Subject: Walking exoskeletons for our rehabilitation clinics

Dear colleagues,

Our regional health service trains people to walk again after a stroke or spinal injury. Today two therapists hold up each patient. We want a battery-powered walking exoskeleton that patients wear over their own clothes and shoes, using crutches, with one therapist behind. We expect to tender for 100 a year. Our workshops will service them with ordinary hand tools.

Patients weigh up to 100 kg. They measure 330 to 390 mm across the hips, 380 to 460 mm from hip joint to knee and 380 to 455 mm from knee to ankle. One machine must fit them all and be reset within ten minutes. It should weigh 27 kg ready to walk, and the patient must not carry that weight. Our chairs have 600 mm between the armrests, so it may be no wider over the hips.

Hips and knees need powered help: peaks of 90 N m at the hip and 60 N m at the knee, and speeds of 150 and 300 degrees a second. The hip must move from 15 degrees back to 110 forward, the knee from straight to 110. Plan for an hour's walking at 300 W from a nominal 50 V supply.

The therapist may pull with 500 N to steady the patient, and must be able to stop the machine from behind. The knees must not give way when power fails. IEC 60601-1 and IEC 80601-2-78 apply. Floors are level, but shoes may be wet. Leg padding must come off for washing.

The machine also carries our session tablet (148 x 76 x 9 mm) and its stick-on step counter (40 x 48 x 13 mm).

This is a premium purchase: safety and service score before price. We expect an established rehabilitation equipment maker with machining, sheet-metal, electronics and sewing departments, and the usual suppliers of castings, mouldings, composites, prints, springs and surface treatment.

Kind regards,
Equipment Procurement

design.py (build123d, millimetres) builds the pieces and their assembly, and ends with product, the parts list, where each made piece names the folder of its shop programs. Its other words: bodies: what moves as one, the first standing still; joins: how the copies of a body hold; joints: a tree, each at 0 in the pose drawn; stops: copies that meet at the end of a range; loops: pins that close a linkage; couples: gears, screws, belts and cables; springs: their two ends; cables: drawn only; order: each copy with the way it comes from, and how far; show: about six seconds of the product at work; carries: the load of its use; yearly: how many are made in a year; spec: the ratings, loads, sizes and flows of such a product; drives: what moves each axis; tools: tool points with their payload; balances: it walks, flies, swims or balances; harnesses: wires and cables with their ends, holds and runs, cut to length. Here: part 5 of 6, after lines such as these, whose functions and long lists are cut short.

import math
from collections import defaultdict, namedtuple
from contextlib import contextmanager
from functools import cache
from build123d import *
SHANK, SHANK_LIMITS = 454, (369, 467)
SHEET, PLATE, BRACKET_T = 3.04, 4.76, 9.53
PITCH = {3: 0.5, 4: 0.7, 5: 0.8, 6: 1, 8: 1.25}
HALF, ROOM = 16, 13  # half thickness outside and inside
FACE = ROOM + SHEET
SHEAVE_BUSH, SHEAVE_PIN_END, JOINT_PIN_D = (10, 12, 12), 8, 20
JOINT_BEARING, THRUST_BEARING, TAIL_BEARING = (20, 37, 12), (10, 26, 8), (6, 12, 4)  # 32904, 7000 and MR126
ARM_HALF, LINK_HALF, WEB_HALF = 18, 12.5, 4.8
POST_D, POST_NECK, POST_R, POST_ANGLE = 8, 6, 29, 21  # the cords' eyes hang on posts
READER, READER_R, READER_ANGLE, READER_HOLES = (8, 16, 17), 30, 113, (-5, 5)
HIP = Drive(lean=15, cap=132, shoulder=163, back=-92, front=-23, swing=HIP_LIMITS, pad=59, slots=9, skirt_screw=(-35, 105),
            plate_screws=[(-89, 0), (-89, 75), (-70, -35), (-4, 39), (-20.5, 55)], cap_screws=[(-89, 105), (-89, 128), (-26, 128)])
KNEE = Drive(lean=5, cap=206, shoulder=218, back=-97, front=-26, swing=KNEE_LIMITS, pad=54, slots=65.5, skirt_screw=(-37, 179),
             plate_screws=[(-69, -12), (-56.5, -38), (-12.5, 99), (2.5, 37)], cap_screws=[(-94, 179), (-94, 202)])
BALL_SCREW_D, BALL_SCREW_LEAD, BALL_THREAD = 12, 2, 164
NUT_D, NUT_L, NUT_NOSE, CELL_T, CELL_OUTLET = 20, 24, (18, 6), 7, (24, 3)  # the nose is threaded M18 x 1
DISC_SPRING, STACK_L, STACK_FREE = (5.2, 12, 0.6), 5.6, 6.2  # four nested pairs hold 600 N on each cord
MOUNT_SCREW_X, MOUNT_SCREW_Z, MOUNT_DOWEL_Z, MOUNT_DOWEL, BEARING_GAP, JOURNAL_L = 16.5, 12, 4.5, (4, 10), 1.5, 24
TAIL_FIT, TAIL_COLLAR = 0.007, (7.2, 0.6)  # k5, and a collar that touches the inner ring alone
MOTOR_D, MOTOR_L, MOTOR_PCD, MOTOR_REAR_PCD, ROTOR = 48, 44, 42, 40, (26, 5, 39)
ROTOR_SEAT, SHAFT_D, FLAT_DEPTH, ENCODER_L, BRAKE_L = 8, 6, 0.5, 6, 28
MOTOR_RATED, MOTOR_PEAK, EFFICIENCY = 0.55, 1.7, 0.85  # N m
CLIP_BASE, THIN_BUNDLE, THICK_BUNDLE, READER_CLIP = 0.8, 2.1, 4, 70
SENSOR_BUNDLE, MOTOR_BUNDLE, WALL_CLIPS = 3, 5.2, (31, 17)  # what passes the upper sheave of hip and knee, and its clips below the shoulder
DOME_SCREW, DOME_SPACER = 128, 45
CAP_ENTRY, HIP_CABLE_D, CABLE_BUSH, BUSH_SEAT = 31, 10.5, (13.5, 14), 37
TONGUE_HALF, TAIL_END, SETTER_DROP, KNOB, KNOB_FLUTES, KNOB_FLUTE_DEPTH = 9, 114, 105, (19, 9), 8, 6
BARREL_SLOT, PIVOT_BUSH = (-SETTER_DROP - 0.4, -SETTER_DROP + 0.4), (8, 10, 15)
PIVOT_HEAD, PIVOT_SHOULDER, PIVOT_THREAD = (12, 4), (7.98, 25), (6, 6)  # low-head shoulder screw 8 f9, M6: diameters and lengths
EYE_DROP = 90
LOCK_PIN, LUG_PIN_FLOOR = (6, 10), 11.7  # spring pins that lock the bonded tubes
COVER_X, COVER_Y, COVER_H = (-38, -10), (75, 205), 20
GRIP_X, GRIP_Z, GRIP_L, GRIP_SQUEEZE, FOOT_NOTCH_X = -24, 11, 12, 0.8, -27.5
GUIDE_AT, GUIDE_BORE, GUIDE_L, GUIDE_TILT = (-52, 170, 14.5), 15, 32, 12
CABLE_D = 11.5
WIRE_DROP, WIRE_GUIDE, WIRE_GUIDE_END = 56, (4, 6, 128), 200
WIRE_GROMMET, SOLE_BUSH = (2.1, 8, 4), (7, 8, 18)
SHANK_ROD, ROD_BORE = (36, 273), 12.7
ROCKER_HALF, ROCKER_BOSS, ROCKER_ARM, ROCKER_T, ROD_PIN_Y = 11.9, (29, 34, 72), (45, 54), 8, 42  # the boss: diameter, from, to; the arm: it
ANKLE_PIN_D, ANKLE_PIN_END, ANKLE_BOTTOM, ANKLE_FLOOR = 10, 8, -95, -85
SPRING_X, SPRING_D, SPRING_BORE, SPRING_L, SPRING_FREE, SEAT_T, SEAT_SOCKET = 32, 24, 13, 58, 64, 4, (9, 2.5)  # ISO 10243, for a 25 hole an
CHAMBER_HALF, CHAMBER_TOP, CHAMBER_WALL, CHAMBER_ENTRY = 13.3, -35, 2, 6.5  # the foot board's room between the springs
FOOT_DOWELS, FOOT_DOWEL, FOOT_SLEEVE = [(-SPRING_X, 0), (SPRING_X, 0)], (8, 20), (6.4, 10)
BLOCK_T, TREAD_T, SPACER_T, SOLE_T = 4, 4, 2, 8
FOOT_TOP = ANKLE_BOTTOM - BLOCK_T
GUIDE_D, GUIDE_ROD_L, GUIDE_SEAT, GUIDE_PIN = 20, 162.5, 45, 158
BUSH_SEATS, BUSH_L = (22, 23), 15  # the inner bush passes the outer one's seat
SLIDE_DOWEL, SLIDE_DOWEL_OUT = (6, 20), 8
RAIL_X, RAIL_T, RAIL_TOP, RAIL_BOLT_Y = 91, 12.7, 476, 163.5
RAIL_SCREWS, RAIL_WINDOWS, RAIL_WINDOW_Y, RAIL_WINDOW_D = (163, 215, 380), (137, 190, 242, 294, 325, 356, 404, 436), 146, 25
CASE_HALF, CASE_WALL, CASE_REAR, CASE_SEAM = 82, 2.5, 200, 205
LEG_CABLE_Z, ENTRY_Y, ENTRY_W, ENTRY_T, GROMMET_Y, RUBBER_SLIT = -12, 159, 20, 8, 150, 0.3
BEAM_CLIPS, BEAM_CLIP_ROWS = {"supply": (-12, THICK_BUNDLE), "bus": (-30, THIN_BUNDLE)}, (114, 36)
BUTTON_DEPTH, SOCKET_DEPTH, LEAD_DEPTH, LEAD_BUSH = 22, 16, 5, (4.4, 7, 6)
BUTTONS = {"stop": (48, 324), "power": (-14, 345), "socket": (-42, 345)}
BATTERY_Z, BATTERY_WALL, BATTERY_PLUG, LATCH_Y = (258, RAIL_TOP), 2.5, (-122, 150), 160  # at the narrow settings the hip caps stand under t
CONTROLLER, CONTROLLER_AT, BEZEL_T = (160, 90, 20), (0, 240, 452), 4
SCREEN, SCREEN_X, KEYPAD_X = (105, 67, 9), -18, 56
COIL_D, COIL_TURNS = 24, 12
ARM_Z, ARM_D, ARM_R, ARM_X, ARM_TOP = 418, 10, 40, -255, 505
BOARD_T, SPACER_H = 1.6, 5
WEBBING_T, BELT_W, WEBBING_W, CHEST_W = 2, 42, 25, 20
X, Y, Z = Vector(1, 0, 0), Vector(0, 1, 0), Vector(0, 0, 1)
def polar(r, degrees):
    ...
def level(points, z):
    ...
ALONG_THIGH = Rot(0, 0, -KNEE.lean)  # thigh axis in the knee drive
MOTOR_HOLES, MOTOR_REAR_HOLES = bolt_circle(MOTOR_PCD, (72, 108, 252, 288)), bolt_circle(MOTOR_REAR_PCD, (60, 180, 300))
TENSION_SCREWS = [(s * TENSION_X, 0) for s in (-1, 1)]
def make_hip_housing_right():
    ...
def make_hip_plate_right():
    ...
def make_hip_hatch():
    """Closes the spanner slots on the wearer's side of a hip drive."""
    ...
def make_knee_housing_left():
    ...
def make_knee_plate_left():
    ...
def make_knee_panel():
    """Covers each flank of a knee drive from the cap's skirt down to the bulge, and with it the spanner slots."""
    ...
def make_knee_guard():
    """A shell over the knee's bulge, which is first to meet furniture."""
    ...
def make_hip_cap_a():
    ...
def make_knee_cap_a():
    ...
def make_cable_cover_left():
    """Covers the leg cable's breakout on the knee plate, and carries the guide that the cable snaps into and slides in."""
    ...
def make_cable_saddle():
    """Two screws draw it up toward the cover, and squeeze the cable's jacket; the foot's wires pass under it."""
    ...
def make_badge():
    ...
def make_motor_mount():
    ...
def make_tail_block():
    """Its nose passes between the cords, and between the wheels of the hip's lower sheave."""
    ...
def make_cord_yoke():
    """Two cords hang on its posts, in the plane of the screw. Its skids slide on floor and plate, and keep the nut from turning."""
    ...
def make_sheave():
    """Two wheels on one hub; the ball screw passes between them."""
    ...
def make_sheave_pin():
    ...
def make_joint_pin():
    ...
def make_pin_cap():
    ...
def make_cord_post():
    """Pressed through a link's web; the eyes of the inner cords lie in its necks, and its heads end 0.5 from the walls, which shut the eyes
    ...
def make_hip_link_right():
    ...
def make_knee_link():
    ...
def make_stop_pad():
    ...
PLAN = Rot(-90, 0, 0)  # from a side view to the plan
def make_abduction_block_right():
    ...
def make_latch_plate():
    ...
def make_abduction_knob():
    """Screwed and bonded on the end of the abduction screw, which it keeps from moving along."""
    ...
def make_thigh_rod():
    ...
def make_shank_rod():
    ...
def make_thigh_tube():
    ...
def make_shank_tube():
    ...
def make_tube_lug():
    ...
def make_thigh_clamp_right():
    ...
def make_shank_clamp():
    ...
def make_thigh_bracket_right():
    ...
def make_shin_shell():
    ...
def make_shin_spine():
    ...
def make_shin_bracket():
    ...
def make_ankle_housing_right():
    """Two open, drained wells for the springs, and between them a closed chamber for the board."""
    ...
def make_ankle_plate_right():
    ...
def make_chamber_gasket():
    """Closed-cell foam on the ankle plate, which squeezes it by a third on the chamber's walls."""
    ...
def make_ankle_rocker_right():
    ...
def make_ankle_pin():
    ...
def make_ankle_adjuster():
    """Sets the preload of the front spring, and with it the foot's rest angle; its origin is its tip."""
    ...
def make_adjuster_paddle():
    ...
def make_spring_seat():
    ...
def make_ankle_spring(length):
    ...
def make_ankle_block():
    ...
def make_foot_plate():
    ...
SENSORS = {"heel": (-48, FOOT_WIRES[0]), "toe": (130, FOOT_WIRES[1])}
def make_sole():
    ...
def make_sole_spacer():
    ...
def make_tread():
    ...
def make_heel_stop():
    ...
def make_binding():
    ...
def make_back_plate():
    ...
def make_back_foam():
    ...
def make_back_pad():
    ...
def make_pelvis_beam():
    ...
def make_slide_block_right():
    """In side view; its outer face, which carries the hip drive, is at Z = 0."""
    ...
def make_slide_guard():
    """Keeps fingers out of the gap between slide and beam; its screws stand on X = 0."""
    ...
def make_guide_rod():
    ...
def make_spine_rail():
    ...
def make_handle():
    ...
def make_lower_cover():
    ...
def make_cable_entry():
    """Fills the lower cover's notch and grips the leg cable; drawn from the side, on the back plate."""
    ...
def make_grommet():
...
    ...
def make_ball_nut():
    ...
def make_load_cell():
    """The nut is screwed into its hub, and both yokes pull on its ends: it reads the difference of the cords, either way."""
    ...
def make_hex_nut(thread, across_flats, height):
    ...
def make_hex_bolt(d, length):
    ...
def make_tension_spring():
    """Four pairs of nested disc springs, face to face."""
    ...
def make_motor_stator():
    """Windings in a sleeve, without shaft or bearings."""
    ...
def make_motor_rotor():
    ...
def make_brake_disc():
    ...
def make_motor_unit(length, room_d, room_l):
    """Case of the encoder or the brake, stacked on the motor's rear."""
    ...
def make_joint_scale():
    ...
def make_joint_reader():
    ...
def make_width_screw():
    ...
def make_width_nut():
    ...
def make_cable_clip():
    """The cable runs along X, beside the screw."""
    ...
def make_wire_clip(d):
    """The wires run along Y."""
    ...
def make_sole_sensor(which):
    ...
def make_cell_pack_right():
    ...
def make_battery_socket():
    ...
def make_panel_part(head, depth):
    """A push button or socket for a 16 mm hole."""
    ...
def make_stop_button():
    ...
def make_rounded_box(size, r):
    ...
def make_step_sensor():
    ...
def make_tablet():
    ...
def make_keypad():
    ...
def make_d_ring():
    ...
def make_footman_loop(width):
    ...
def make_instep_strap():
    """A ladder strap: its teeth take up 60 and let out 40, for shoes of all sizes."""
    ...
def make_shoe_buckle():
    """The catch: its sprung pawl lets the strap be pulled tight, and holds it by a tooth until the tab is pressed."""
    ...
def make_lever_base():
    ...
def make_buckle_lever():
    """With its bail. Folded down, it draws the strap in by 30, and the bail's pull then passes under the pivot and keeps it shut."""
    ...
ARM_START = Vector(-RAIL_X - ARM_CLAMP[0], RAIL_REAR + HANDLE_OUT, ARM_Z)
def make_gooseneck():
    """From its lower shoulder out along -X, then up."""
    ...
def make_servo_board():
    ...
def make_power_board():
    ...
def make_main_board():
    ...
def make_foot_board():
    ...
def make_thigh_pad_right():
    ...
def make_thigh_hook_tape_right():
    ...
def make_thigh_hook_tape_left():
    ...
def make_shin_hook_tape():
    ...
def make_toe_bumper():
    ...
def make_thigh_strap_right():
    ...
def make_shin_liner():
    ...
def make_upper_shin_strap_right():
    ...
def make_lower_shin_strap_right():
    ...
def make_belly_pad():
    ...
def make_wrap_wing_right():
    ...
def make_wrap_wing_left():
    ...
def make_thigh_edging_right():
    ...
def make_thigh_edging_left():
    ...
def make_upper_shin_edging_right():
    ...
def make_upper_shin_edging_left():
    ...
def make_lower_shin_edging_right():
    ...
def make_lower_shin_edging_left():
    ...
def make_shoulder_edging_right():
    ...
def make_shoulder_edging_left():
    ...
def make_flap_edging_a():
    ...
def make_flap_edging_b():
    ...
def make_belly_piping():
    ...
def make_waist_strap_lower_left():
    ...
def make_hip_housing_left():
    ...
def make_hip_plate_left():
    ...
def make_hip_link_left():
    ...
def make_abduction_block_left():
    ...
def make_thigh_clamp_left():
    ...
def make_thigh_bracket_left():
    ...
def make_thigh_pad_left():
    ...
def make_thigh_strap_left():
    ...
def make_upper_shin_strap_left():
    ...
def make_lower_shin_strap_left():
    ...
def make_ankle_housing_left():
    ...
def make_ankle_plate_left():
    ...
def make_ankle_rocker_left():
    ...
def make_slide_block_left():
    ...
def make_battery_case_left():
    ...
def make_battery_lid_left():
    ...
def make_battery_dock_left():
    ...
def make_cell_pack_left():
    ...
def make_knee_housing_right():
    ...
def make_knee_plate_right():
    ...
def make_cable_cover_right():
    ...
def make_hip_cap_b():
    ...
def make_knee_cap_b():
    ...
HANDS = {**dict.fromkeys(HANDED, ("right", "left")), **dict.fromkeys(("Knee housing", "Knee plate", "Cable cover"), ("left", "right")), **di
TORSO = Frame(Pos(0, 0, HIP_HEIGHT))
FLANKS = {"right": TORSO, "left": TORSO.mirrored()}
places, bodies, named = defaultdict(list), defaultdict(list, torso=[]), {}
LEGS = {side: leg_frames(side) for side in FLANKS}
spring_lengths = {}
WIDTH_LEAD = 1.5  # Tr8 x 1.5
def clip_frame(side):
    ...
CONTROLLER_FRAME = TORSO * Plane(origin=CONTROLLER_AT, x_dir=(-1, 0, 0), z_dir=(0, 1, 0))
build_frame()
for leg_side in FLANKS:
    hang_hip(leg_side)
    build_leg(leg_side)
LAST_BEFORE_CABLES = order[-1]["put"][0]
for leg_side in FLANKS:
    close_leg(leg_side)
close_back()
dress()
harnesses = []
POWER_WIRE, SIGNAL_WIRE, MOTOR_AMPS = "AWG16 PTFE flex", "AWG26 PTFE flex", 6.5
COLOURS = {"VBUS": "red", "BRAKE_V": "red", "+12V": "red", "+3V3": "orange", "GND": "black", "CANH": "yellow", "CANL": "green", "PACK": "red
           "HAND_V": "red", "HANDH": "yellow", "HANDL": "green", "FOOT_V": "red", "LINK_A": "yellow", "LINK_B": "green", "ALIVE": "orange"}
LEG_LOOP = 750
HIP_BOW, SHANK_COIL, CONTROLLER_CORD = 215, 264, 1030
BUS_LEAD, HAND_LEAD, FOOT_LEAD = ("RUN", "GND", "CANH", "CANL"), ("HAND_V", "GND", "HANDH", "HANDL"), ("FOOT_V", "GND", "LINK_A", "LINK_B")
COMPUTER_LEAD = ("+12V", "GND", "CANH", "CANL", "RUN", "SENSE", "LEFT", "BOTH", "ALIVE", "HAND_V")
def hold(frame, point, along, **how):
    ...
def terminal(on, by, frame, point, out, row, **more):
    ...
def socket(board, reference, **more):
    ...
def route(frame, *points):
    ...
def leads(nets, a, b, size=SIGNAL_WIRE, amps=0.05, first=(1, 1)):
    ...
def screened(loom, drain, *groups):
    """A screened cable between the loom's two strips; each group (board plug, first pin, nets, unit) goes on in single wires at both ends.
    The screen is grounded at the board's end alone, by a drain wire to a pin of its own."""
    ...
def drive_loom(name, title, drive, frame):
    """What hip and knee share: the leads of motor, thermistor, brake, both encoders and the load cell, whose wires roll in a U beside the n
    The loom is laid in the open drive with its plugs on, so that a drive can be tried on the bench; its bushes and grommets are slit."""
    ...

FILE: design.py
def hip_harness(side):
    """From the servo board through the rail, in a bow that takes up the hip width, into the motor cap."""
    name, flank, frame = f"{side} hip", FLANKS[side], LEGS[side].hip_drive
    loom, head = drive_loom(name, name, HIP, frame)
    bush, entry = -BUSH_SEAT - 9, HIP.cap + CAP_ENTRY - HIP.shoulder
    loom["ends"].update(near=hold(flank, (17 - RAIL_X, GROMMET_Y, RAIL_WINDOWS[0]), X, by="strip", body="torso"), far=hold(head, (bush + 8, entry, 0), X, by="strip", body=f"{side} slide"))
    loom["holds"].update(rail=hold(flank, (-RAIL_X, GROMMET_Y, RAIL_WINDOWS[0]), X, by=named[side, "grommet"], after=LAST_BEFORE_CABLES),
                         cap=hold(head, (bush, entry, 0), X, by=named[side, "bush"]), wall=named[name, "wall"])
    loom["runs"] += [["phases", 118, "near"], ["feedback", 70, "near"],
                     {"via": ["near", 17, "rail", HIP_BOW, *route(flank, (-125, 162, 136), (-165, 203, 124), (-205, 189, 121)), "cap", 8, "far"], "cover": "braid"},
                     ["far", 40, *route(head, (-29, 4, 0), (-26.5, 14, 0)), "motor"],
                     ["far", 85, *route(head, (-28, 4, 4), (-25, 16, 10), (-24.5, 45, 11)), "encoder"],
                     ["far", 94, *route(head, (-28, 4, -4), (-25, 16, -10), (-24.5, 45, -11)), "brake"],
                     ["far", 110, *route(head, (-27, -2, -7), (-22.5, -2, -17), (0, -2, -19), (22.5, 1, -17), (26.5, 1, -7), (28, -6, 0)), "high"],
                     ["low", 55, *route(head, (27, -48, -6), (24, -62, -10)), "floor"],
                     ["low", 62, "wall", 45, *route(frame, (-24, 45, -1)), "reader"]]


def leg_harness(side):
    """From the knee's servo board over the hip and down the thigh, with a loop for the thigh's length; the foot's wires go on through the shank."""
    name, flank, leg = f"{side} knee", FLANKS[side], LEGS[side]
    loom, head = drive_loom(name, f"{side} leg", KNEE, leg.knee_drive)
    cover = leg.knee_drive * ALONG_THIGH * Pos(0, 0, FACE)
    screened(loom, "foot bus.5", ("foot bus", 1, FOOT_LEAD, "foot"))
    loom["ends"].update({"foot bus": socket(name, "J5", after=LAST_BEFORE_CABLES), "foot": socket(f"{side} foot", "J1", fitted_in_place=True, after=named[side, "foot on"]),
                         "near": hold(flank, (14 - CASE_HALF, ENTRY_Y, LEG_CABLE_Z), X, by="strip", body="torso"),
                         "far": hold(cover, (GRIP_X, COVER_Y[0] + 20, GRIP_Z), Y, by="strip", body=f"{side} thigh")})
    loom["holds"].update(entry=hold(flank, (ENTRY_T / 2 - CASE_HALF, ENTRY_Y, LEG_CABLE_Z), X, by=named[side, "entry"], after=LAST_BEFORE_CABLES),
                         clip=hold(clip_frame(side), (0, CABLE_D / 2 + 6, CABLE_D / 2 + 1.5), X, by=named[side, "clip"]),
                         grip=hold(cover, (GRIP_X, COVER_Y[0] + GRIP_L / 2, GRIP_Z), Y, by=named[side, "cable cover"]), notch=named[side, "foot clip"],
                         link=hold(leg.shank, (0, -WIRE_DROP, LINK_HALF - 2), Z, by=named[name, "grommet"]),
                         guide=hold(leg.shank, (0, 1 - WIRE_GUIDE_END, 0), Y, by="glue", on=named[name, "guide"]),
                         rocker=hold(leg.rocker, (0, 17, ROCKER_T - 2), Z, by=named[side, "rocker grommet"], after=named[side, "foot on"]),
                         chamber=hold(leg.ankle, (0, CHAMBER_TOP + 2, CHAMBER_ENTRY), Y, by=named[side, "chamber grommet"], after=named[side, "foot on"]))
    over_hip = route(leg.slide, (-52, 34, -23.5), (-12, 52, -23.5), (28, 34, -22)) + route(leg.block, (43, -30, -12), (ARM_HALF + 15, -EYE_DROP, 0))
    down_thigh = route(cover, (-36, 262, 0), (-45, 203, 14), GUIDE_AT, (-72, 112, 17), (-112, 62, 22), (-134, 14, 26), (-112, -24, 26), (-66, -18, 21), (-33, 28, 14))
    coil = route(leg.shank_rod * PLAN, *[(*tuple(polar(3, 90 * k))[:2], SHANK - WIRE_GUIDE_END - 9 * k) for k in range(1, 25)])
    loom["runs"] += [["phases", 85, "near"], ["feedback", 70, "near"], ["foot bus", 65, "near"],
                     {"via": ["near", 10, "entry", 185, *route(flank, (-130, 162, -26), (-174, 138, -32)), "clip", LEG_LOOP, *over_hip, *down_thigh, "grip", 14, "far"], "cover": "braid"},
                     ["far", 105, *route(cover, (-29, 114, 4), (-33, 127, -10), (-39, 150, -16)), "low"],
                     ["high", 51, *route(head, (28, 0, 0), (26.5, 16, 0)), "motor"],
                     ["high", 95, *route(head, (28, 2, 3), (25, 18, 10), (24.5, 45, 11)), "encoder"],
                     ["high", 105, *route(head, (28, 2, -3), (25, 18, -10), (24.5, 45, -11)), "brake"],
                     ["far", 120, *route(cover, (-28, 114, 2), (-32, 127, -14), (-37, 150, -21)), *route(head, (28.5, -54, -6), (24, -62, -10)), "floor"],
                     ["far", 125, *route(cover, (-27, 109, 5), (-31, 110, -10), (-33, 90, -16), (-31, 55, -17)), "reader"],
                     ["far", 35, *route(cover, (-22, 106, 9), (-20, 106, 4)), "notch"],
                     {"via": ["notch", 167, *route(cover, (FOOT_NOTCH_X, 75, 2), (-14, 40, 4), (-4, 0, 9)), *route(leg.shank, (0, -40, 25)), "link"], "cover": "sleeve"},
                     {"via": ["link", 147, *route(leg.shank, (0, -68, 0)), "guide", SHANK_COIL, *coil, *route(leg.shank_rod, (0, SHANK_ROD[0], 0)), "rocker",
                              68, *route(leg.rocker, (13, 8, 10.5)), *route(leg.ankle, (13, -10, 10), (3, -22, 8)), "chamber", 22, "foot"], "cover": "twisted"}]


def sole_harnesses(side):
    ankle = LEGS[side].ankle
    for sensor, (_, x) in SENSORS.items():
        ends = {"pad": terminal(named[side, sensor], "lead", ankle, (x, FOOT_TOP - PLATE, 5), Y, X),
                "board": socket(f"{side} foot", "J3" if (x > 0) != ankle.flipped else "J2", keyed="too short to reach the other")}
        harnesses.append({"name": f"{side} {sensor} pad", "after": named[side, sensor], "ends": ends, "wires": leads(("+3V3", "PAD_B" if ends["board"]["ref"] == "J3" else "PAD_A"), "board", "pad"),
                          "runs": [["pad", 38, *route(ankle, (x, ANKLE_BOTTOM, 5), (x, ANKLE_FLOOR, 5), (x, -77, 7)), "board"]]})


def jumper(name, a, b, nets, via, size=SIGNAL_WIRE, amps=0.05, **holds):
    harnesses.append({"name": name, "after": LAST_BEFORE_CABLES, "ends": {"a": a, "b": b}, "holds": holds,
                      "runs": [{"via": ["a", *via, "b"], "cover": "twisted"}], "wires": leads(nets, "a", "b", size, amps)})


def coil_points(per_turn=12):
    """The controller's heat-set cord hangs in a U, and pulls out to a metre."""
    bend, low, high, count = 15, 280, 340, COIL_TURNS * per_turn
    left, right = BUTTONS["socket"][0] - bend, -SCREEN_X - bend
    plane = Plane(origin=(0, 246, 0), x_dir=X, z_dir=-Y)
    axis = Wire([Edge.make_three_point_arc((left, low), ((left + right) / 2, low - (right - left) / 2), (right, low)), Edge.make_line((right, low), (right, high))])
    turn = lambda k: polar(COIL_D / 2, 360 * k / per_turn)
    turns = [axis @ (k / count) + (axis % (k / count)).cross(Z) * turn(k).Y + Z * turn(k).X for k in range(count + 1)]
    lead_in = [turns[0] + Y * bend + polar(bend, a) for a in (0, -30, -60)]
    lead_out = [turns[-1] + Y * bend + polar(bend, a) for a in (-60, -30, 0)]
    return [plane.from_local_coords(point) for point in lead_in + turns + lead_out]


def torso_harnesses():
    """Packs, supply and bus between the boards, the buttons, and the controller."""
    labelled = {"keyed": "numbered sleeve"}
    for side, reference, nets in (("right", "J1", ("MID", "PACK")), ("left", "J2", ("GND", "MID"))):
        pack = terminal(named[side, "socket"], "lead", FLANKS[side], (*BATTERY_PLUG, BATTERY_Z[0] - 16), -Z, X)
        jumper(f"{side} pack", pack, socket("power", reference, **labelled), nets, [75, "rail", 125, *route(FLANKS[side], (-70, 160, 200), (-62, 172, 255))], POWER_WIRE, 6,
               rail=hold(FLANKS[side], (-RAIL_X, RAIL_WINDOW_Y + 10, RAIL_WINDOWS[1]), X, by="tape", on=named[side, "rail"]))
    for k, name in enumerate(("left hip", "left knee", "right knee", "right hip")):
        side, knee = name.split()[0], name.endswith("knee")
        clip = lambda lead: named[side, lead, "clips"] if knee else {}
        over_beam = lambda before, after: [before, "clip 1", BEAM_CLIP_ROWS[0] - BEAM_CLIP_ROWS[1], "clip 2", after]
        jumper(f"{name} supply", socket("power", f"J{5 + k}", **labelled), socket(name, "J1", **labelled), ("GND", "VBUS"), over_beam(146, 112) if knee else [90], POWER_WIRE, 3, **clip("supply"))
        jumper(f"{name} bus", socket("power", f"J{9 + k}", **labelled), socket(name, "J4", **labelled), BUS_LEAD, over_beam(146, 66) if knee else [145], **clip("bus"))
    jumper("computer", socket("power", "J4"), socket("main", "J1"), COMPUTER_LEAD, [105], amps=0.4)

    behind = lambda part, key, depth: terminal(f"{part}-1", "solder", TORSO, (BUTTONS[key][0], CASE_REAR - depth, BUTTONS[key][1]), -Y, X, pitch=2.5)
    jumper("controller socket", socket("main", "J2"), behind("Controller socket", "socket", SOCKET_DEPTH), HAND_LEAD, [125], amps=0.2)
    harnesses.append({"name": "buttons", "after": LAST_BEFORE_CABLES,
                      "ends": {"board": socket("power", "J3", **labelled), "power": behind("Power button", "power", BUTTON_DEPTH), "stop": behind("Stop button", "stop", BUTTON_DEPTH)},
                      "runs": [["board", 120, "power"], ["board", 150, "stop"]],
                      "wires": leads(("LOGIC_IN", "LOGIC"), "board", "power", amps=0.2) + leads(("STOP", "ARMED", "ALIVE", "PERMIT"), "board", "stop", first=(3, 1))})

    face = CONTROLLER_FRAME * Pos(0, 0, CONTROLLER[2])
    plug = terminal("Controller socket-1", "M12 4", TORSO, (BUTTONS["socket"][0], CASE_REAR + 3, BUTTONS["socket"][1]), Y, X, exit=TORSO.way(-Z), fitted_in_place=True)
    harnesses.append({"name": "controller lead", "after": "@controller",
                      "ends": {"plug": plug, "screen": terminal("Touchscreen-1", "lead", face, (SCREEN_X, -SCREEN[1] / 2, -LEAD_DEPTH), -Y, X)},
                      "holds": {"case": hold(face, (SCREEN_X, -CONTROLLER[1] / 2, -LEAD_DEPTH), Y, by=named["lead grommet"])},
                      "runs": [{"via": ["plug", CONTROLLER_CORD, *route(TORSO, *coil_points()), "case"], "dressed": True}, ["case", 11.5, "screen"]],
                      "cables": [{"kind": "4x0.14 PUR coiled cord", "from": "plug", "to": "screen", "cores": [[net, str(k), str(k), COLOURS[net], 0.2] for k, net in enumerate(HAND_LEAD, 1)]}]})
    harnesses.append({"name": "keypad tail", "after": "Keypad-1", "runs": [["keys", 27, "screen"]], "cables": [{"kind": "FFC 7-way 0.5 pitch", "from": "keys", "to": "screen", "amps": 0.01}],
                      "ends": {"keys": terminal("Keypad-1", "lead", face, (KEYPAD_X, 0, BEZEL_T), -Z, Y), "screen": terminal("Touchscreen-1", "FFC 7", face, (SCREEN_X + SCREEN[0] / 2, 0, -LEAD_DEPTH), X, Y)}})


for leg_side in FLANKS:
    sole_harnesses(leg_side)
    hip_harness(leg_side)
    leg_harness(leg_side)
torso_harnesses()

# ---------------------------------------------------------------- bill of pieces

ANODISED, NYLON, CLOTH, CARBON = "#1d1d1f anodised aluminium", "#232325 plastic", "#1b1b1d fabric", "#2e2d2e anodised aluminium"


def thread(male, d, pitch, start, end):
    return {"male": male, "d": d, "pitch": pitch, "from": list(start), "to": list(end)}


def tapped(d, points, low, high):
    return [thread(False, d, PITCH[d], a, b) for a, b in zip(level(points, low), level(points, high))]


def made(material, finish, *names, **more):
    names = [full for name in names for full in ([f"{name} {hand}" for hand in HANDS[name]] if name in HANDS else [name])]
    return {name: {"folder": name.lower().replace(" ", "_"), "material": material, "finish": finish, **more} for name in names}


def bought(what, material, finish, grams, **more):
    return {"bought": what, "material": material, "finish": finish, "grams": grams, **more}


STANDARDS = {"Cap": "ISO4762", "Bright": "ISO4762", "Button": "ISO7380", "Sunk": "ISO10642", "Set": "ISO4026"}
BALL_SCREW = "ball screw and nut 12 x 2, thread 164 long, six circuits, nose M18x1, ends machined to drawing, 4.7 kN, static 13 kN"
MOTOR = f"frameless brushless servo motor in a sleeve, 48 V 300 W, 48 x 44, {MOTOR_RATED} N m rated, {MOTOR_PEAK} N m peak, with thermistor"
ENCODER, BRAKE = "magnetic motor encoder, 6 mm bore, SSI, 3.3 V", "permanent-magnet holding brake for the 48 mm motor, shut without current, 2 N m, 24 V 8 W"
JOINT_ROLLERS, THRUST_BALLS = "tapered roller bearing 32904, 20 x 37 x 12, greased", "angular contact ball bearing 7000A, 30 degrees, 10 x 26 x 8"
LEAD_SCREW = "lead screw Tr8 x 1.5 x 150 with socket head and bronze nut"
ALONG_Z = lambda male, d, pitch, low, high: [thread(male, d, pitch, (0, 0, low), (0, 0, high))]

pieces = {
    **made("aluminium 7075-T6", ANODISED, "Hip housing", "Knee housing", "Hip link", "Knee link", "Abduction block", "Latch plate", "Thigh rod", "Shank rod", "Thigh tube", "Shank tube",
           "Tube lug", "Thigh clamp", "Shank clamp", "Shin bracket", "Shin spine", "Ankle housing", "Ankle plate", "Ankle rocker", "Foot plate", "Pin cap",
           "Pelvis beam", "Slide block", "Guide rod", "Back plate", "Arm clamp", "Arm clamp cap"),
    **made("aluminium 7075-T6", CARBON, "Hip plate", "Knee plate"),
    **made("aluminium 7075-T6", "aluminium", "Motor mount", "Tail block", "Sheave", "Adjuster paddle"),
    **made("aluminium 6061-T6", ANODISED, "Spine rail", "Handle", "Thigh bracket", "Heel stop", "Slide guard", "Seam tab"),
    **made("aluminium 6061-T6", "#1489d8 anodised aluminium", "Badge"),
    **made("alloy steel 42CrMo4", "blackened steel", "Joint pin", "Sheave pin", "Ankle pin", "Cord post", "Spring seat"),
    **made("alloy steel 42CrMo4", "dark grey paint", "Cord yoke"),
    **made("alloy steel 42CrMo4", "nickel", "Ankle adjuster", threads=ALONG_Z(True, 8, 1.25, 1, 31.5)),
    **made("stainless steel 303", "stainless steel", "Abduction knob", threads=ALONG_Z(False, 6, 1, 0, KNOB[1])),
    **made("PA12", NYLON, "Hip cap", "Knee cap", "Cable cover", "Cable saddle", "Battery case", "Battery lid", "Battery dock", "Controller case", "Controller bezel", "Holster", "Tablet cradle"),
    **made("ABS", "#3a3b3f plastic", "Lower cover", "Upper cover"),
    **made("aluminium 6061-T6", ANODISED, "Shin shell"),
    **made("ABS", "black plastic", "Knee panel", "Hip hatch"),
    **made("rubber", "black rubber", "Stop pad", "Ankle block", "Sole", "Sole spacer", "Tread", "Toe bumper", "Grommet", "Cable entry"),
    **made("foam", "black foam", "Back foam", "Tablet grip"),
    **made("leather", "#202022 leather", "Binding"),
    **made("fabric", CLOTH, "Back pad", "Wrap wing", "Belly pad", *[f"Waist strap {name}" for name in WAIST_STRAPS], "Shoulder webbing", "Lifter strap", "Lock tab",
           "Chest strap short", "Chest strap long", "Shoulder pad", "Thigh pad", "Shin liner", "Thigh hook tape", "Shin hook tape"),
    **made("fabric", "#29292c fabric", "Belly piping", "Shoulder strap", "Thigh strap", "Upper shin strap", "Lower shin strap"),
    **made("fabric", "#0e9be0 fabric", "Strap rail"),
    **made("FR4", "green", "Servo board", "Power board", "Main board", "Foot board"),
    **made("PA12", NYLON, "Knee guard"),
    **made("foam", "black foam", "Chamber gasket"),
    **made("fabric", CLOTH, "Thigh edging", "Upper shin edging", "Lower shin edging", "Shoulder edging", "Flap edging"),
    **{name: bought(f"die spring ISO 10243 25 x {SPRING_FREE}, extra heavy, free length {SPRING_FREE}, 161 N/mm", "spring steel", "yellow paint", 100) for name in spring_lengths},
    **{name: {"bought": f"{STANDARDS[name.split()[0]]} {name.split()[-1]}", "finish": "stainless steel" if name.startswith("Bright") else "blackened steel"}
       for name in places if " screw M" in name and name.split()[0] in STANDARDS},
    "Tapping screw 2.9x13": {"bought": "TAPPING 2.9x13", "finish": "blackened steel"},
    "Insert M4x6": {"bought": "INSERT M4x6"},
    **{name: {"bought": name.replace("Rivet", "RIVET"), "finish": "blackened steel"} for name in ("Rivet 4x6", "Rivet 4x7", "Rivet 4x12")},
    "Lock nut": {"bought": "ISO4035 M10x1"},
    "Nut M5": {"bought": "ISO4032 M5"},
    "Tension bolt M5x60": {"bought": "ISO4017 M5x60"},
    "Tension spring": bought(f"stack of 8 disc springs DIN 2093 12 x 5.2 x 0.6 in four nested pairs, free length {STACK_FREE}, 1000 N/mm", "spring steel", "blackened steel", 3.5),
    "Dome spacer": bought("hex spacer M3 x 45, tapped at both ends", "aluminium", "aluminium", 2.6, threads=ALONG_Z(False, 3, 0.5, 0, DOME_SPACER)),
    **{name: {"bought": name.replace("Dowel", "ISO2338")} for name in places if name.startswith("Dowel")},
    "Diamond pin 4x10": bought("diamond dowel pin 4 x 10, hardened and ground, shank 4 p6 x 7, head 3.95 x 3, lands 1", "hardened steel", "ground steel", 0.9),
    "Diamond pin 6x20": bought("diamond dowel pin 6 x 20, hardened and ground, shank 6 p6 x 12, head 5.95 x 8, lands 1.5", "hardened steel", "ground steel", 3.8),
    "Stop pin": bought("slotted spring pin ISO 8752 4 x 30, heavy duty, 11.24 kN", "spring steel", "blackened steel", 1.77),
    "Paddle pin": bought("slotted spring pin ISO 8752 2.5 x 12, heavy duty, 4.38 kN", "spring steel", "blackened steel", 0.274),
    "Lock pin": bought("slotted spring pin ISO 8752 6 x 10, heavy duty, 26.04 kN", "spring steel", "blackened steel", 1.3),
    "Pivot bush": bought("wrapped composite bush 8 x 10 x 15", "steel, bronze and PTFE", "bronze", 3),
    "Pivot screw": bought("low-head socket shoulder screw 8 x 25, M6 x 6, head 12 x 4, class 12.9", "alloy steel", "blackened steel", 14,
                          threads=ALONG_Z(True, PIVOT_THREAD[0], PITCH[PIVOT_THREAD[0]], -PIVOT_SHOULDER[1], -PIVOT_SHOULDER[1] - PIVOT_THREAD[1])),
    "Foot sleeve": bought("steel spacer sleeve 6.4 x 10 x 4", "steel", "zinc steel", 1.4),

    "Barrel nut": bought("cross dowel barrel nut M6, 10 x 16, slotted, steel", "mild steel S235", "zinc steel", 8.1, threads=[thread(False, 6, 1, (-5, 0, -8), (5, 0, -8))]),
    "Binding sleeve": bought("flanged spacer sleeve 4.3 x 6 x 7, flange 12", "aluminium", "aluminium", 0.5),
    "Latch screw M5x10": bought("knurled thumb screw M5 x 10, low, head 20 x 4", "steel", "blackened steel", 11, threads=ALONG_Z(True, 5, 0.8, 0, -10)),
    "Cable eye": bought("eye screw M4, eye 22", "stainless steel 304", "stainless steel", 7, threads=ALONG_Z(True, 4, 0.7, 0, -8)),
    "Cable clip": bought("nylon P-clip 12 mm", "PA6", "black plastic", 1),
    **{f"Wire clip {d}": bought(f"self-adhesive wire clip {d} mm", "PA6", "black plastic", 0.03 * d) for d in (2, 3, 4, 5)},
    "Cable bush": bought("slit rubber cable sleeve 10.5 x 13.5 x 14", "rubber", "black rubber", 0.9),
    "Lead grommet": bought("rubber cable grommet 4.4 x 7 x 6", "rubber", "black rubber", 0.16),
    "Wire grommet": bought("slit rubber cable grommet 2.1 x 8 x 4", "rubber", "black rubber", 0.2),
    "Sole wire bush": bought("rubber cable sleeve 7 x 8 x 18", "rubber", "black rubber", 0.2),
    "Wire guide": bought("nylon tube 6 x 4, 128 long", "PA6", "black plastic", 2.3),
    "Board spacer": bought("aluminium round spacer M3 x 5, plain, outside 6", "aluminium", "aluminium", 0.3),
    "Shim": bought("shim ring DIN 988 20 x 26 x 0.5", "steel", "steel", 0.9),
    "Sheave bush": bought("wrapped composite bush 10 x 12 x 12", "steel, bronze and PTFE", "bronze", 3),
    "Ankle bush": bought("flanged composite bush 10 x 12 x 9, flange 18", "steel, bronze and PTFE", "bronze", 3.4),
    **{f"{which} guide bush": bought(f"wrapped composite bush {GUIDE_D} x {d} x {BUSH_L}", "steel, bronze and PTFE", "bronze", grams) for which, d, grams in zip(("Inner", "Outer"), BUSH_SEATS, (7, 11))},
    "Joint bearing inner ring": bought(JOINT_ROLLERS, "bearing steel", "steel", 38),
    "Joint bearing outer ring": bought(JOINT_ROLLERS, "bearing steel", "steel", 18),
    "Thrust bearing inner ring": bought(THRUST_BALLS, "bearing steel", "steel", 6),
    "Thrust bearing outer ring": bought(THRUST_BALLS, "bearing steel", "steel", 13),
    "Tail bearing inner ring": bought("sealed ball bearing MR126-2RS, 6 x 12 x 4", "bearing steel", "steel", 0.6),
    "Tail bearing outer ring": bought("sealed ball bearing MR126-2RS, 6 x 12 x 4", "bearing steel", "steel", 1.2),
    "Ball screw": bought(BALL_SCREW, "bearing steel", "bright steel", 164, threads=ALONG_Z(True, BALL_SCREW_D, BALL_SCREW_LEAD, TAIL_COLLAR[1] - BALL_THREAD, 0) + ALONG_Z(True, 10, 1, 16, JOURNAL_L)),
    "Ball nut": bought(BALL_SCREW, "bearing steel", "grey steel", 43, threads=ALONG_Z(False, BALL_SCREW_D, BALL_SCREW_LEAD, -NUT_L, NUT_NOSE[1]) + ALONG_Z(True, NUT_NOSE[0], 1, 0, NUT_NOSE[1])),
    "Width screw": bought(LEAD_SCREW, "stainless steel 304", "stainless steel", 58, threads=ALONG_Z(True, 8, WIDTH_LEAD, -40, -150)),
    "Width nut": bought(LEAD_SCREW, "bronze", "bronze", 21, threads=ALONG_Z(False, 8, WIDTH_LEAD, -15, 3)),
    "Width collar": bought("set collar DIN 705 A, 8 x 16 x 8", "steel", "blackened steel", 9, threads=[thread(False, 4, 0.7, (8, 0, 4), (4, 0, 4))]),
    "Load cell": bought("through-hole load cell for tension and compression, 7.5 kN, hub M18x1", "stainless steel", "stainless steel", 22,
                        threads=ALONG_Z(False, NUT_NOSE[0], 1, 0, CELL_T - 0.5) + tapped(5, TENSION_SCREWS, 0, CELL_T)),
    "Motor stator": bought(MOTOR, "steel, copper, aluminium", "#303032 paint", 335, threads=tapped(3, MOTOR_HOLES, 0, 8) + tapped(3, MOTOR_REAR_HOLES, MOTOR_L, MOTOR_L - 8)),
    "Motor rotor": bought(MOTOR, "steel with neodymium magnets", "steel", 122),
    "Encoder": bought(ENCODER, "PBT-GF30", "black plastic", 16),
    "Encoder disc": bought(ENCODER, "steel", "steel", 7),
    "Brake": bought(BRAKE, "mild steel S235", "zinc steel", 215),
    "Brake disc": bought(BRAKE, "steel", "steel", 35),
    "Joint scale": bought("absolute magnetic arc scale, radius 24.5, 8 wide", "steel", "blackened steel", 3),
    "Joint reader": bought("absolute magnetic encoder read head, SSI, 3.3 V", "aluminium", "aluminium", 6, threads=tapped(3, [(0, y) for y in READER_HOLES], 0, 8)),
    "Heel sensor": bought("force-sensing pad 44 mm, short tail", "PET", "grey plastic", 4),
    "Toe sensor": bought("force-sensing pad 44 mm, long tail", "PET", "grey plastic", 5),
    **{f"Cell pack {side}": bought("lithium-ion battery pack 7S3P 25.2 V 9 Ah 30 A, with protection board, fuse, thermistor and touch-proof XT60 plug", "cells in shrink film", "blue plastic", 1060) for side in FLANKS},
    "Battery socket": bought("XT60 panel socket with leads, 2 shrouded pins, 30 A", "PA6", "yellow plastic", 6),
    **{name: bought(what, "stainless steel 304", finish, 16, threads=ALONG_Z(True, 16, 1, 0, -12)) for name, what, finish in (
        ("Stop button", "emergency stop button 16 mm, one-piece, 30 mm head, twist release, 2 NC, 125 V 3 A", "red plastic"), ("Power button", "latching power switch 16 mm, 1 NO, 60 V 3 A", "stainless steel"),
        ("Controller socket", "M12 panel socket, 4 poles, M16 x 1", "nickel"))},
    "Panel nut": bought("hex lock nut M16x1, 19 across flats, 2.5 high", "brass", "nickel", 2.4, threads=ALONG_Z(False, 16, 1, 0, 2.5)),
    "Touchscreen": bought("4.3 inch touch display module with CAN and key inputs, 12 V 2 W", "glass", "#b5d6ee plastic", 110),
    "Keypad": bought("self-adhesive membrane keypad, 6 keys", "PET", "#c8ccd6 plastic", 5),
    "Tablet": bought("5.5 inch wireless tablet for session data", "glass", "#262428 plastic", 165),
    "Step sensor": bought("self-adhesive wireless step counter for the tablet", "ABS", "#e6e2dc plastic", 26),
    "Gooseneck": bought("bendable tablet arm 10 x 200, solid 8 mm aluminium core, M10x1 studs, holds 2.5 N m", "aluminium in a PVC sleeve, steel ends", "black plastic", 100,
                        threads=[thread(True, 10, 1, (0, 0, 0), (9, 0, 0)), thread(True, 10, 1, *[(ARM_X - ARM_START.X, 0, ARM_TOP - ARM_Z + k) for k in (0, 9)])]),
    "Cradle insert": bought("knurled brass insert M10x1, 12 x 10", "brass", "brass", 2.9, threads=ALONG_Z(False, 10, 1, 0, 10)),
    "D-ring": bought("welded D-ring for 45 mm webbing", "steel", "#48484c paint", 13),
    "Wide footman loop": bought("footman loop for 42 mm webbing, 4 mm bar, holes 60 apart", "stainless steel 304", "stainless steel", 9),
    "Narrow footman loop": bought("footman loop for 25 mm webbing, 4 mm bar, holes 43 apart", "stainless steel 304", "stainless steel", 7.5),
    "Strap slider": bought("sternum strap slider clip for a 10 mm rail, 20 mm, acetal, black", "acetal (POM)", "black plastic", 2),
    "Ladder lock": bought("ladder lock buckle 25 mm, acetal, black", "acetal (POM)", "black plastic", 4),
    **{f"Buckle {half}": bought("side-release buckle 20 mm, acetal, black", "acetal (POM)", "#4a4a4e plastic", grams) for half, grams in (("socket", 2.1), ("plug", 1.9))},
    "Shoe buckle": bought("ratchet catch clip with a sprung pawl, for a 22 mm ladder strap, to be riveted on", "PA6", "black plastic", 6),
    **{name: bought("over-centre lever buckle with a toothed ladder strap 22 x 130 on its bail, to be riveted on", *kind)
       for name, *kind in (("Lever base", "PA6", "black plastic", 3), ("Buckle lever", "PA6", "black plastic", 10), ("Instep strap", "TPU", "#2a2a2c plastic", 9))},
}

if __name__ == "__main__":
    assembly = Compound(children=[
        *[at * make_pelvis_beam() for at in places["Pelvis beam"]],  # Pelvis beam
        *[at * make_spine_rail() for at in places["Spine rail"]],  # Spine rail
        *[at * make_screw("Button", 6, 12) for at in places["Button screw M6x12"]],  # Button screw M6x12
        *[at * make_ring(GUIDE_D + 0.02, BUSH_SEATS[0], BUSH_L) for at in places["Inner guide bush"]],  # Inner guide bush
        *[at * make_ring(GUIDE_D + 0.02, BUSH_SEATS[1], BUSH_L) for at in places["Outer guide bush"]],  # Outer guide bush
        *[at * make_width_nut() for at in places["Width nut"]],  # Width nut
        *[at * make_slide_block_right() for at in places["Slide block right"]],  # Slide block right
        *[at * make_slide_guard() for at in places["Slide guard"]],  # Slide guard
        *[at * make_screw("Button", 4, 10) for at in places["Button screw M4x10"]],  # Button screw M4x10
        *[at * make_guide_rod() for at in places["Guide rod"]],  # Guide rod
        *[at * make_spring_pin(4, 30, 0.75) for at in places["Stop pin"]],  # Stop pin
        *[at * make_slide_block_left() for at in places["Slide block left"]],  # Slide block left
        *[at * make_back_plate() for at in places["Back plate"]],  # Back plate
        *[at * make_ring(3.2, 6, SPACER_H) for at in places["Board spacer"]],  # Board spacer
        *[at * make_servo_board() for at in places["Servo board"]],  # Servo board
        *[at * make_screw("Cap", 3, 10) for at in places["Cap screw M3x10"]],  # Cap screw M3x10
        *[at * make_power_board() for at in places["Power board"]],  # Power board
        *[at * make_main_board() for at in places["Main board"]],  # Main board
        *[at * make_grommet() for at in places["Grommet"]],  # Grommet
        *[at * make_cable_entry() for at in places["Cable entry"]],  # Cable entry
        *[at * make_wire_clip(THICK_BUNDLE) for at in places["Wire clip 4"]],  # Wire clip 4
        *[at * make_wire_clip(THIN_BUNDLE) for at in places["Wire clip 2"]],  # Wire clip 2
        *[at * make_battery_dock_right() for at in places["Battery dock right"]],  # Battery dock right
        *[at * make_insert() for at in places["Insert M4x6"]],  # Insert M4x6
        *[at * make_battery_socket() for at in places["Battery socket"]],  # Battery socket
        *[at * make_battery_dock_left() for at in places["Battery dock left"]],  # Battery dock left
        *[at * make_ball_screw(ENCODER_L + 8) for at in places["Ball screw"]],  # Ball screw
        *[at * make_ball_nut() for at in places["Ball nut"]],  # Ball nut
        *[at * make_load_cell() for at in places["Load cell"]],  # Load cell
        *[at * make_cord_yoke() for at in places["Cord yoke"]],  # Cord yoke
        *[at * make_hex_bolt(5, 60) for at in places["Tension bolt M5x60"]],  # Tension bolt M5x60
        *[at * make_tension_spring() for at in places["Tension spring"]],  # Tension spring
        *[at * make_hex_nut(*NUT_M5) for at in places["Nut M5"]],  # Nut M5
        *[at * make_inner_ring(*THRUST_BEARING) for at in places["Thrust bearing inner ring"]],  # Thrust bearing inner ring
        *[at * make_outer_ring(*THRUST_BEARING) for at in places["Thrust bearing outer ring"]],  # Thrust bearing outer ring
        *[at * make_motor_mount() for at in places["Motor mount"]],  # Motor mount
        *[at * make_hex_nut(10, 16, 5) for at in places["Lock nut"]],  # Lock nut
        *[at * make_motor_stator() for at in places["Motor stator"]],  # Motor stator
        *[at * make_motor_rotor() for at in places["Motor rotor"]],  # Motor rotor
        *[at * make_screw("Cap", 3, 12) for at in places["Cap screw M3x12"]],  # Cap screw M3x12
        *[at * make_ring(SHAFT_D + 0.02, 20, 3) for at in places["Encoder disc"]],  # Encoder disc
        *[at * make_motor_unit(ENCODER_L, 22, 4) for at in places["Encoder"]],  # Encoder
        *[at * make_screw("Button", 3, 12) for at in places["Button screw M3x12"]],  # Button screw M3x12
        *[at * make_dowel(*MOUNT_DOWEL) for at in places["Dowel 4x10"]],  # Dowel 4x10
        *[at * make_diamond_pin(*MOUNT_DOWEL, HALF - ROOM) for at in places["Diamond pin 4x10"]],  # Diamond pin 4x10
        *[at * make_inner_ring(*TAIL_BEARING) for at in places["Tail bearing inner ring"]],  # Tail bearing inner ring
        *[at * make_outer_ring(*TAIL_BEARING) for at in places["Tail bearing outer ring"]],  # Tail bearing outer ring
        *[at * make_tail_block() for at in places["Tail block"]],  # Tail block
        *[at * make_hip_link_right() for at in places["Hip link right"]],  # Hip link right
        *[at * make_bearing_cone(*JOINT_BEARING) for at in places["Joint bearing inner ring"]],  # Joint bearing inner ring
        *[at * make_bearing_cup(JOINT_BEARING[1]) for at in places["Joint bearing outer ring"]],  # Joint bearing outer ring
        *[at * make_joint_scale() for at in places["Joint scale"]],  # Joint scale
        *[at * make_cord_post() for at in places["Cord post"]],  # Cord post
        *[at * make_dowel(POST_D, 2 * LINK_HALF) for at in places["Dowel 8x25"]],  # Dowel 8x25
        *[at * make_sheave() for at in places["Sheave"]],  # Sheave
        *[at * make_ring(*SHEAVE_BUSH) for at in places["Sheave bush"]],  # Sheave bush
        *[at * make_hip_housing_right() for at in places["Hip housing right"]],  # Hip housing right
        *[at * make_stop_pad() for at in places["Stop pad"]],  # Stop pad
        *[at * make_joint_reader() for at in places["Joint reader"]],  # Joint reader
        *[at * make_screw("Sunk", 3, 8) for at in places["Sunk screw M3x8"]],  # Sunk screw M3x8
        *[at * make_wire_clip(SENSOR_BUNDLE) for at in places["Wire clip 3"]],  # Wire clip 3
        *[at * make_screw("Button", 5, 10) for at in places["Button screw M5x10"]],  # Button screw M5x10
        *[at * make_sheave_pin() for at in places["Sheave pin"]],  # Sheave pin
        *[at * make_joint_pin() for at in places["Joint pin"]],  # Joint pin
        *[at * make_ring(JOINT_PIN_D + 0.1, 26, ROOM - LINK_HALF) for at in places["Shim"]],  # Shim
        *[at * make_hip_plate_right() for at in places["Hip plate right"]],  # Hip plate right
        *[at * make_screw("Button", 3, 10) for at in places["Button screw M3x10"]],  # Button screw M3x10
        *[at * make_pin_cap() for at in places["Pin cap"]],  # Pin cap
        *[at * make_badge() for at in places["Badge"]],  # Badge
        *[at * make_dowel(*SLIDE_DOWEL) for at in places["Dowel 6x20"]],  # Dowel 6x20
        *[at * make_diamond_pin(*SLIDE_DOWEL, SLIDE_DOWEL_OUT) for at in places["Diamond pin 6x20"]],  # Diamond pin 6x20
        *[at * make_width_screw() for at in places["Width screw"]],  # Width screw
        *[at * make_width_collar() for at in places["Width collar"]],  # Width collar
        *[at * make_hip_hatch() for at in places["Hip hatch"]],  # Hip hatch
        *[at * make_knee_guard() for at in places["Knee guard"]],  # Knee guard
        *[at * make_screw("Button", 3, 4) for at in places["Button screw M3x4"]],  # Button screw M3x4
        *[at * make_screw("Cap", 3, 5) for at in places["Bright screw M3x5"]],  # Bright screw M3x5
        *[at * make_screw("Set", 4, 6) for at in places["Set screw M4x6"]],  # Set screw M4x6
        *[at * make_screw("Cap", 6, 25) for at in places["Cap screw M6x25"]],  # Cap screw M6x25
        *[at * make_motor_unit(BRAKE_L, 34, 9) for at in places["Brake"]],  # Brake
        *[at * make_brake_disc() for at in places["Brake disc"]],  # Brake disc
        *[at * make_screw("Cap", 3, 40) for at in places["Cap screw M3x40"]],  # Cap screw M3x40
        *[at * make_knee_link() for at in places["Knee link"]],  # Knee link
        *[at * make_slit_sleeve(*WIRE_GROMMET) for at in places["Wire grommet"]],  # Wire grommet
        *[at * make_ring(*WIRE_GUIDE) for at in places["Wire guide"]],  # Wire guide
        *[at * make_knee_housing_right() for at in places["Knee housing right"]],  # Knee housing right
        *[at * make_wire_clip(MOTOR_BUNDLE) for at in places["Wire clip 5"]],  # Wire clip 5
        *[at * make_knee_plate_right() for at in places["Knee plate right"]],  # Knee plate right
        *[at * make_ankle_rocker_right() for at in places["Ankle rocker right"]],  # Ankle rocker right
        *[at * make_flanged_bush(ANKLE_PIN_D, 9, 18) for at in places["Ankle bush"]],  # Ankle bush
        *[at * make_ring(*LEAD_BUSH) for at in places["Lead grommet"]],  # Lead grommet
        *[at * make_shank_rod() for at in places["Shank rod"]],  # Shank rod
        *[at * make_screw("Set", 5, 8) for at in places["Set screw M5x8"]],  # Set screw M5x8
        *[at * make_ankle_adjuster() for at in places["Ankle adjuster"]],  # Ankle adjuster
        *[at * make_adjuster_paddle() for at in places["Adjuster paddle"]],  # Adjuster paddle
        *[at * make_spring_pin(2.5, 12, 0.5) for at in places["Paddle pin"]],  # Paddle pin
        *[at * make_screw("Set", 8, 30) for at in places["Set screw M8x30"]],  # Set screw M8x30
        *[at * make_spring_seat() for at in places["Spring seat"]],  # Spring seat
        *[at * make_ankle_housing_right() for at in places["Ankle housing right"]],  # Ankle housing right
        *[at * make_foot_board() for at in places["Foot board"]],  # Foot board
        *[at * make_ankle_pin() for at in places["Ankle pin"]],  # Ankle pin
        *[at * make_ankle_spring(spring_lengths["Ankle spring right rear"]) for at in places["Ankle spring right rear"]],  # Ankle spring right rear
        *[at * make_ankle_spring(spring_lengths["Ankle spring right front"]) for at in places["Ankle spring right front"]],  # Ankle spring right front
        *[at * make_dowel(*FOOT_DOWEL) for at in places["Dowel 8x20"]],  # Dowel 8x20
        *[at * make_ankle_block() for at in places["Ankle block"]],  # Ankle block
        *[at * make_ring(*FOOT_SLEEVE, BLOCK_T) for at in places["Foot sleeve"]],  # Foot sleeve
        *[at * make_foot_plate() for at in places["Foot plate"]],  # Foot plate
        *[at * make_screw("Button", 6, 18) for at in places["Button screw M6x18"]],  # Button screw M6x18
        *[at * make_ring(*SOLE_BUSH) for at in places["Sole wire bush"]],  # Sole wire bush
        *[at * make_sole_spacer() for at in places["Sole spacer"]],  # Sole spacer
        *[at * make_sole_sensor("heel") for at in places["Heel sensor"]],  # Heel sensor
        *[at * make_sole_sensor("toe") for at in places["Toe sensor"]],  # Toe sensor
        *[at * make_sole() for at in places["Sole"]],  # Sole
        *[at * make_toe_bumper() for at in places["Toe bumper"]],  # Toe bumper
        *[at * make_tread() for at in places["Tread"]],  # Tread
        *[at * make_heel_stop() for at in places["Heel stop"]],  # Heel stop
        *[at * make_screw("Sunk", 4, 8) for at in places["Sunk screw M4x8"]],  # Sunk screw M4x8
        *[at * make_binding() for at in places["Binding"]],  # Binding
        *[at * make_binding_sleeve() for at in places["Binding sleeve"]],  # Binding sleeve
        *[at * make_screw("Button", 4, 12) for at in places["Button screw M4x12"]],  # Button screw M4x12
        *[at * make_shoe_buckle() for at in places["Shoe buckle"]],  # Shoe buckle
        *[at * make_lever_base() for at in places["Lever base"]],  # Lever base
        *[at * make_buckle_lever() for at in places["Buckle lever"]],  # Buckle lever
        *[at * make_rivet(7) for at in places["Rivet 4x7"]],  # Rivet 4x7
        *[at * make_chamber_gasket() for at in places["Chamber gasket"]],  # Chamber gasket
        *[at * make_flap_edging_a() for at in places["Flap edging A"]],  # Flap edging A
        *[at * make_flap_edging_b() for at in places["Flap edging B"]],  # Flap edging B
        *[at * make_upper_shin_edging_right() for at in places["Upper shin edging right"]],  # Upper shin edging right
        *[at * make_upper_shin_edging_left() for at in places["Upper shin edging left"]],  # Upper shin edging left
        *[at * make_lower_shin_edging_right() for at in places["Lower shin edging right"]],  # Lower shin edging right
        *[at * make_lower_shin_edging_left() for at in places["Lower shin edging left"]],  # Lower shin edging left
        *[at * make_thigh_edging_right() for at in places["Thigh edging right"]],  # Thigh edging right
        *[at * make_thigh_edging_left() for at in places["Thigh edging left"]],  # Thigh edging left
        *[at * make_shoulder_edging_right() for at in places["Shoulder edging right"]],  # Shoulder edging right
        *[at * make_shoulder_edging_left() for at in places["Shoulder edging left"]],  # Shoulder edging left
        *[at * make_rivet(6) for at in places["Rivet 4x6"]],  # Rivet 4x6
        *[at * make_instep_strap() for at in places["Instep strap"]],  # Instep strap
        *[at * make_thigh_tube() for at in places["Thigh tube"]],  # Thigh tube
        *[at * make_tube_lug() for at in places["Tube lug"]],  # Tube lug
        *[at * make_spring_pin(*LOCK_PIN, 1.2) for at in places["Lock pin"]],  # Lock pin
        *[at * make_thigh_clamp_right() for at in places["Thigh clamp right"]],  # Thigh clamp right
        *[at * make_screw("Cap", 5, 8) for at in places["Bright screw M5x8"]],  # Bright screw M5x8
        *[at * make_thigh_rod() for at in places["Thigh rod"]],  # Thigh rod
        *[at * make_screw("Set", 5, 16) for at in places["Set screw M5x16"]],  # Set screw M5x16
        *[at * make_screw("Cap", 6, 25) for at in places["Bright screw M6x25"]],  # Bright screw M6x25
        *[at * make_shank_tube() for at in places["Shank tube"]],  # Shank tube
        *[at * make_shin_bracket() for at in places["Shin bracket"]],  # Shin bracket
        *[at * make_screw("Button", 5, 8) for at in places["Button screw M5x8"]],  # Button screw M5x8
        *[at * make_shank_clamp() for at in places["Shank clamp"]],  # Shank clamp
        *[at * make_screw("Button", 5, 16) for at in places["Button screw M5x16"]],  # Button screw M5x16
        *[at * make_shin_shell() for at in places["Shin shell"]],  # Shin shell
        *[at * make_shin_spine() for at in places["Shin spine"]],  # Shin spine
        *[at * make_screw("Sunk", 5, 16) for at in places["Sunk screw M5x16"]],  # Sunk screw M5x16
        *[at * make_shin_hook_tape() for at in places["Shin hook tape"]],  # Shin hook tape
        *[at * make_upper_shin_strap_right() for at in places["Upper shin strap right"]],  # Upper shin strap right
        *[at * make_lower_shin_strap_right() for at in places["Lower shin strap right"]],  # Lower shin strap right
        *[at * make_shin_liner() for at in places["Shin liner"]],  # Shin liner
        *[at * make_abduction_block_right() for at in places["Abduction block right"]],  # Abduction block right
        *[at * make_screw("Set", 5, 12) for at in places["Set screw M5x12"]],  # Set screw M5x12
        *[at * make_screw("Button", 8, 25) for at in places["Button screw M8x25"]],  # Button screw M8x25
        *[at * make_cable_eye() for at in places["Cable eye"]],  # Cable eye
        *[at * make_barrel_nut() for at in places["Barrel nut"]],  # Barrel nut
        *[at * make_ring(PIVOT_BUSH[0] + 0.03, *PIVOT_BUSH[1:]) for at in places["Pivot bush"]],  # Pivot bush
        *[at * make_pivot_screw() for at in places["Pivot screw"]],  # Pivot screw
        *[at * make_latch_plate() for at in places["Latch plate"]],  # Latch plate
        *[at * make_hip_link_left() for at in places["Hip link left"]],  # Hip link left
        *[at * make_hip_housing_left() for at in places["Hip housing left"]],  # Hip housing left
        *[at * make_hip_plate_left() for at in places["Hip plate left"]],  # Hip plate left
        *[at * make_knee_housing_left() for at in places["Knee housing left"]],  # Knee housing left
        *[at * make_knee_plate_left() for at in places["Knee plate left"]],  # Knee plate left
        *[at * make_ankle_rocker_left() for at in places["Ankle rocker left"]],  # Ankle rocker left
        *[at * make_ankle_housing_left() for at in places["Ankle housing left"]],  # Ankle housing left
        *[at * make_ankle_spring(spring_lengths["Ankle spring left rear"]) for at in places["Ankle spring left rear"]],  # Ankle spring left rear
        *[at * make_ankle_spring(spring_lengths["Ankle spring left front"]) for at in places["Ankle spring left front"]],  # Ankle spring left front
        *[at * make_thigh_clamp_left() for at in places["Thigh clamp left"]],  # Thigh clamp left
        *[at * make_upper_shin_strap_left() for at in places["Upper shin strap left"]],  # Upper shin strap left
        *[at * make_lower_shin_strap_left() for at in places["Lower shin strap left"]],  # Lower shin strap left
        *[at * make_abduction_block_left() for at in places["Abduction block left"]],  # Abduction block left
        *[at * make_hip_cap_a() for at in places["Hip cap A"]],  # Hip cap A
        *[at * make_screw("Button", 3, 5) for at in places["Button screw M3x5"]],  # Button screw M3x5
        *[at * make_slit_sleeve(HIP_CABLE_D, *CABLE_BUSH) for at in places["Cable bush"]],  # Cable bush
        *[at * make_hip_cap_b() for at in places["Hip cap B"]],  # Hip cap B
        *[at * make_knee_cap_b() for at in places["Knee cap B"]],  # Knee cap B
        *[at * make_hex_nut(3, 5.5, DOME_SPACER) for at in places["Dome spacer"]],  # Dome spacer
        *[at * make_screw("Button", 3, 8) for at in places["Button screw M3x8"]],  # Button screw M3x8
        *[at * make_knee_panel() for at in places["Knee panel"]],  # Knee panel
        *[at * make_knee_cap_a() for at in places["Knee cap A"]],  # Knee cap A
        *[at * make_ankle_plate_right() for at in places["Ankle plate right"]],  # Ankle plate right
        *[at * make_cable_saddle() for at in places["Cable saddle"]],  # Cable saddle
        *[at * make_cable_cover_right() for at in places["Cable cover right"]],  # Cable cover right
        *[at * make_tapping_screw() for at in places["Tapping screw 2.9x13"]],  # Tapping screw 2.9x13
        *[at * make_step_sensor() for at in places["Step sensor"]],  # Step sensor
        *[at * make_cable_clip() for at in places["Cable clip"]],  # Cable clip
        *[at * make_thigh_bracket_right() for at in places["Thigh bracket right"]],  # Thigh bracket right
        *[at * make_screw("Button", 4, 16) for at in places["Button screw M4x16"]],  # Button screw M4x16
        *[at * make_screw("Button", 6, 45) for at in places["Button screw M6x45"]],  # Button screw M6x45
        *[at * make_abduction_knob() for at in places["Abduction knob"]],  # Abduction knob
        *[at * make_thigh_pad_right() for at in places["Thigh pad right"]],  # Thigh pad right
        *[at * make_thigh_hook_tape_right() for at in places["Thigh hook tape right"]],  # Thigh hook tape right
        *[at * make_thigh_strap_right() for at in places["Thigh strap right"]],  # Thigh strap right
        *[at * make_rivet(12) for at in places["Rivet 4x12"]],  # Rivet 4x12
        *[at * make_ankle_plate_left() for at in places["Ankle plate left"]],  # Ankle plate left
        *[at * make_cable_cover_left() for at in places["Cable cover left"]],  # Cable cover left
        *[at * make_thigh_bracket_left() for at in places["Thigh bracket left"]],  # Thigh bracket left
        *[at * make_thigh_pad_left() for at in places["Thigh pad left"]],  # Thigh pad left
        *[at * make_thigh_hook_tape_left() for at in places["Thigh hook tape left"]],  # Thigh hook tape left
        *[at * make_thigh_strap_left() for at in places["Thigh strap left"]],  # Thigh strap left
        *[at * make_upper_cover() for at in places["Upper cover"]],  # Upper cover
        *[at * make_stop_button() for at in places["Stop button"]],  # Stop button
        *[at * make_hex_nut(16, 19, 2.5) for at in places["Panel nut"]],  # Panel nut
        *[at * make_panel_part(2.5, BUTTON_DEPTH) for at in places["Power button"]],  # Power button
        *[at * make_panel_part(3, SOCKET_DEPTH) for at in places["Controller socket"]],  # Controller socket
        *[at * make_holster() for at in places["Holster"]],  # Holster
        *[at * make_seam_tab() for at in places["Seam tab"]],  # Seam tab
        *[at * make_screw("Button", 3, 6) for at in places["Button screw M3x6"]],  # Button screw M3x6
        *[at * make_lower_cover() for at in places["Lower cover"]],  # Lower cover
        *[at * make_handle() for at in places["Handle"]],  # Handle
        *[at * make_screw("Button", 6, 65) for at in places["Button screw M6x65"]],  # Button screw M6x65
        *[at * make_battery_case_right() for at in places["Battery case right"]],  # Battery case right
        *[at * make_cell_pack_right() for at in places["Cell pack right"]],  # Cell pack right
        *[at * make_battery_lid_right() for at in places["Battery lid right"]],  # Battery lid right
        *[at * make_thumb_screw(10) for at in places["Latch screw M5x10"]],  # Latch screw M5x10
        *[at * make_battery_case_left() for at in places["Battery case left"]],  # Battery case left
        *[at * make_cell_pack_left() for at in places["Cell pack left"]],  # Cell pack left
        *[at * make_battery_lid_left() for at in places["Battery lid left"]],  # Battery lid left
        *[at * make_arm_clamp() for at in places["Arm clamp"]],  # Arm clamp
        *[at * make_arm_clamp_cap() for at in places["Arm clamp cap"]],  # Arm clamp cap

        *[at * make_screw("Cap", 4, 16) for at in places["Cap screw M4x16"]],  # Cap screw M4x16
        *[at * make_controller_bezel() for at in places["Controller bezel"]],  # Controller bezel
        *[at * make_rounded_box(SCREEN, 1) for at in places["Touchscreen"]],  # Touchscreen
        *[at * make_keypad() for at in places["Keypad"]],  # Keypad
        *[at * make_controller_case() for at in places["Controller case"]],  # Controller case
        *[at * make_gooseneck() for at in places["Gooseneck"]],  # Gooseneck
        *[at * make_tablet_cradle() for at in places["Tablet cradle"]],  # Tablet cradle
        *[at * make_ring(10, 12, 10) for at in places["Cradle insert"]],  # Cradle insert
        *[at * make_tablet_grip() for at in places["Tablet grip"]],  # Tablet grip
        *[at * make_tablet() for at in places["Tablet"]],  # Tablet
        *[at * make_footman_loop(BELT_W) for at in places["Wide footman loop"]],  # Wide footman loop
        *[at * make_footman_loop(WEBBING_W) for at in places["Narrow footman loop"]],  # Narrow footman loop
        *[at * make_screw("Button", 4, 6) for at in places["Button screw M4x6"]],  # Button screw M4x6
        *[at * make_back_foam() for at in places["Back foam"]],  # Back foam
        *[at * make_back_pad() for at in places["Back pad"]],  # Back pad
        *[at * make_wrap_wing_right() for at in places["Wrap wing right"]],  # Wrap wing right
        *[at * make_wrap_wing_left() for at in places["Wrap wing left"]],  # Wrap wing left
        *[at * make_belly_pad() for at in places["Belly pad"]],  # Belly pad
        *[at * make_belly_piping() for at in places["Belly piping"]],  # Belly piping
        *[at * make_d_ring() for at in places["D-ring"]],  # D-ring
        *[at * make_waist_strap_lower_left() for at in places["Waist strap lower left"]],  # Waist strap lower left
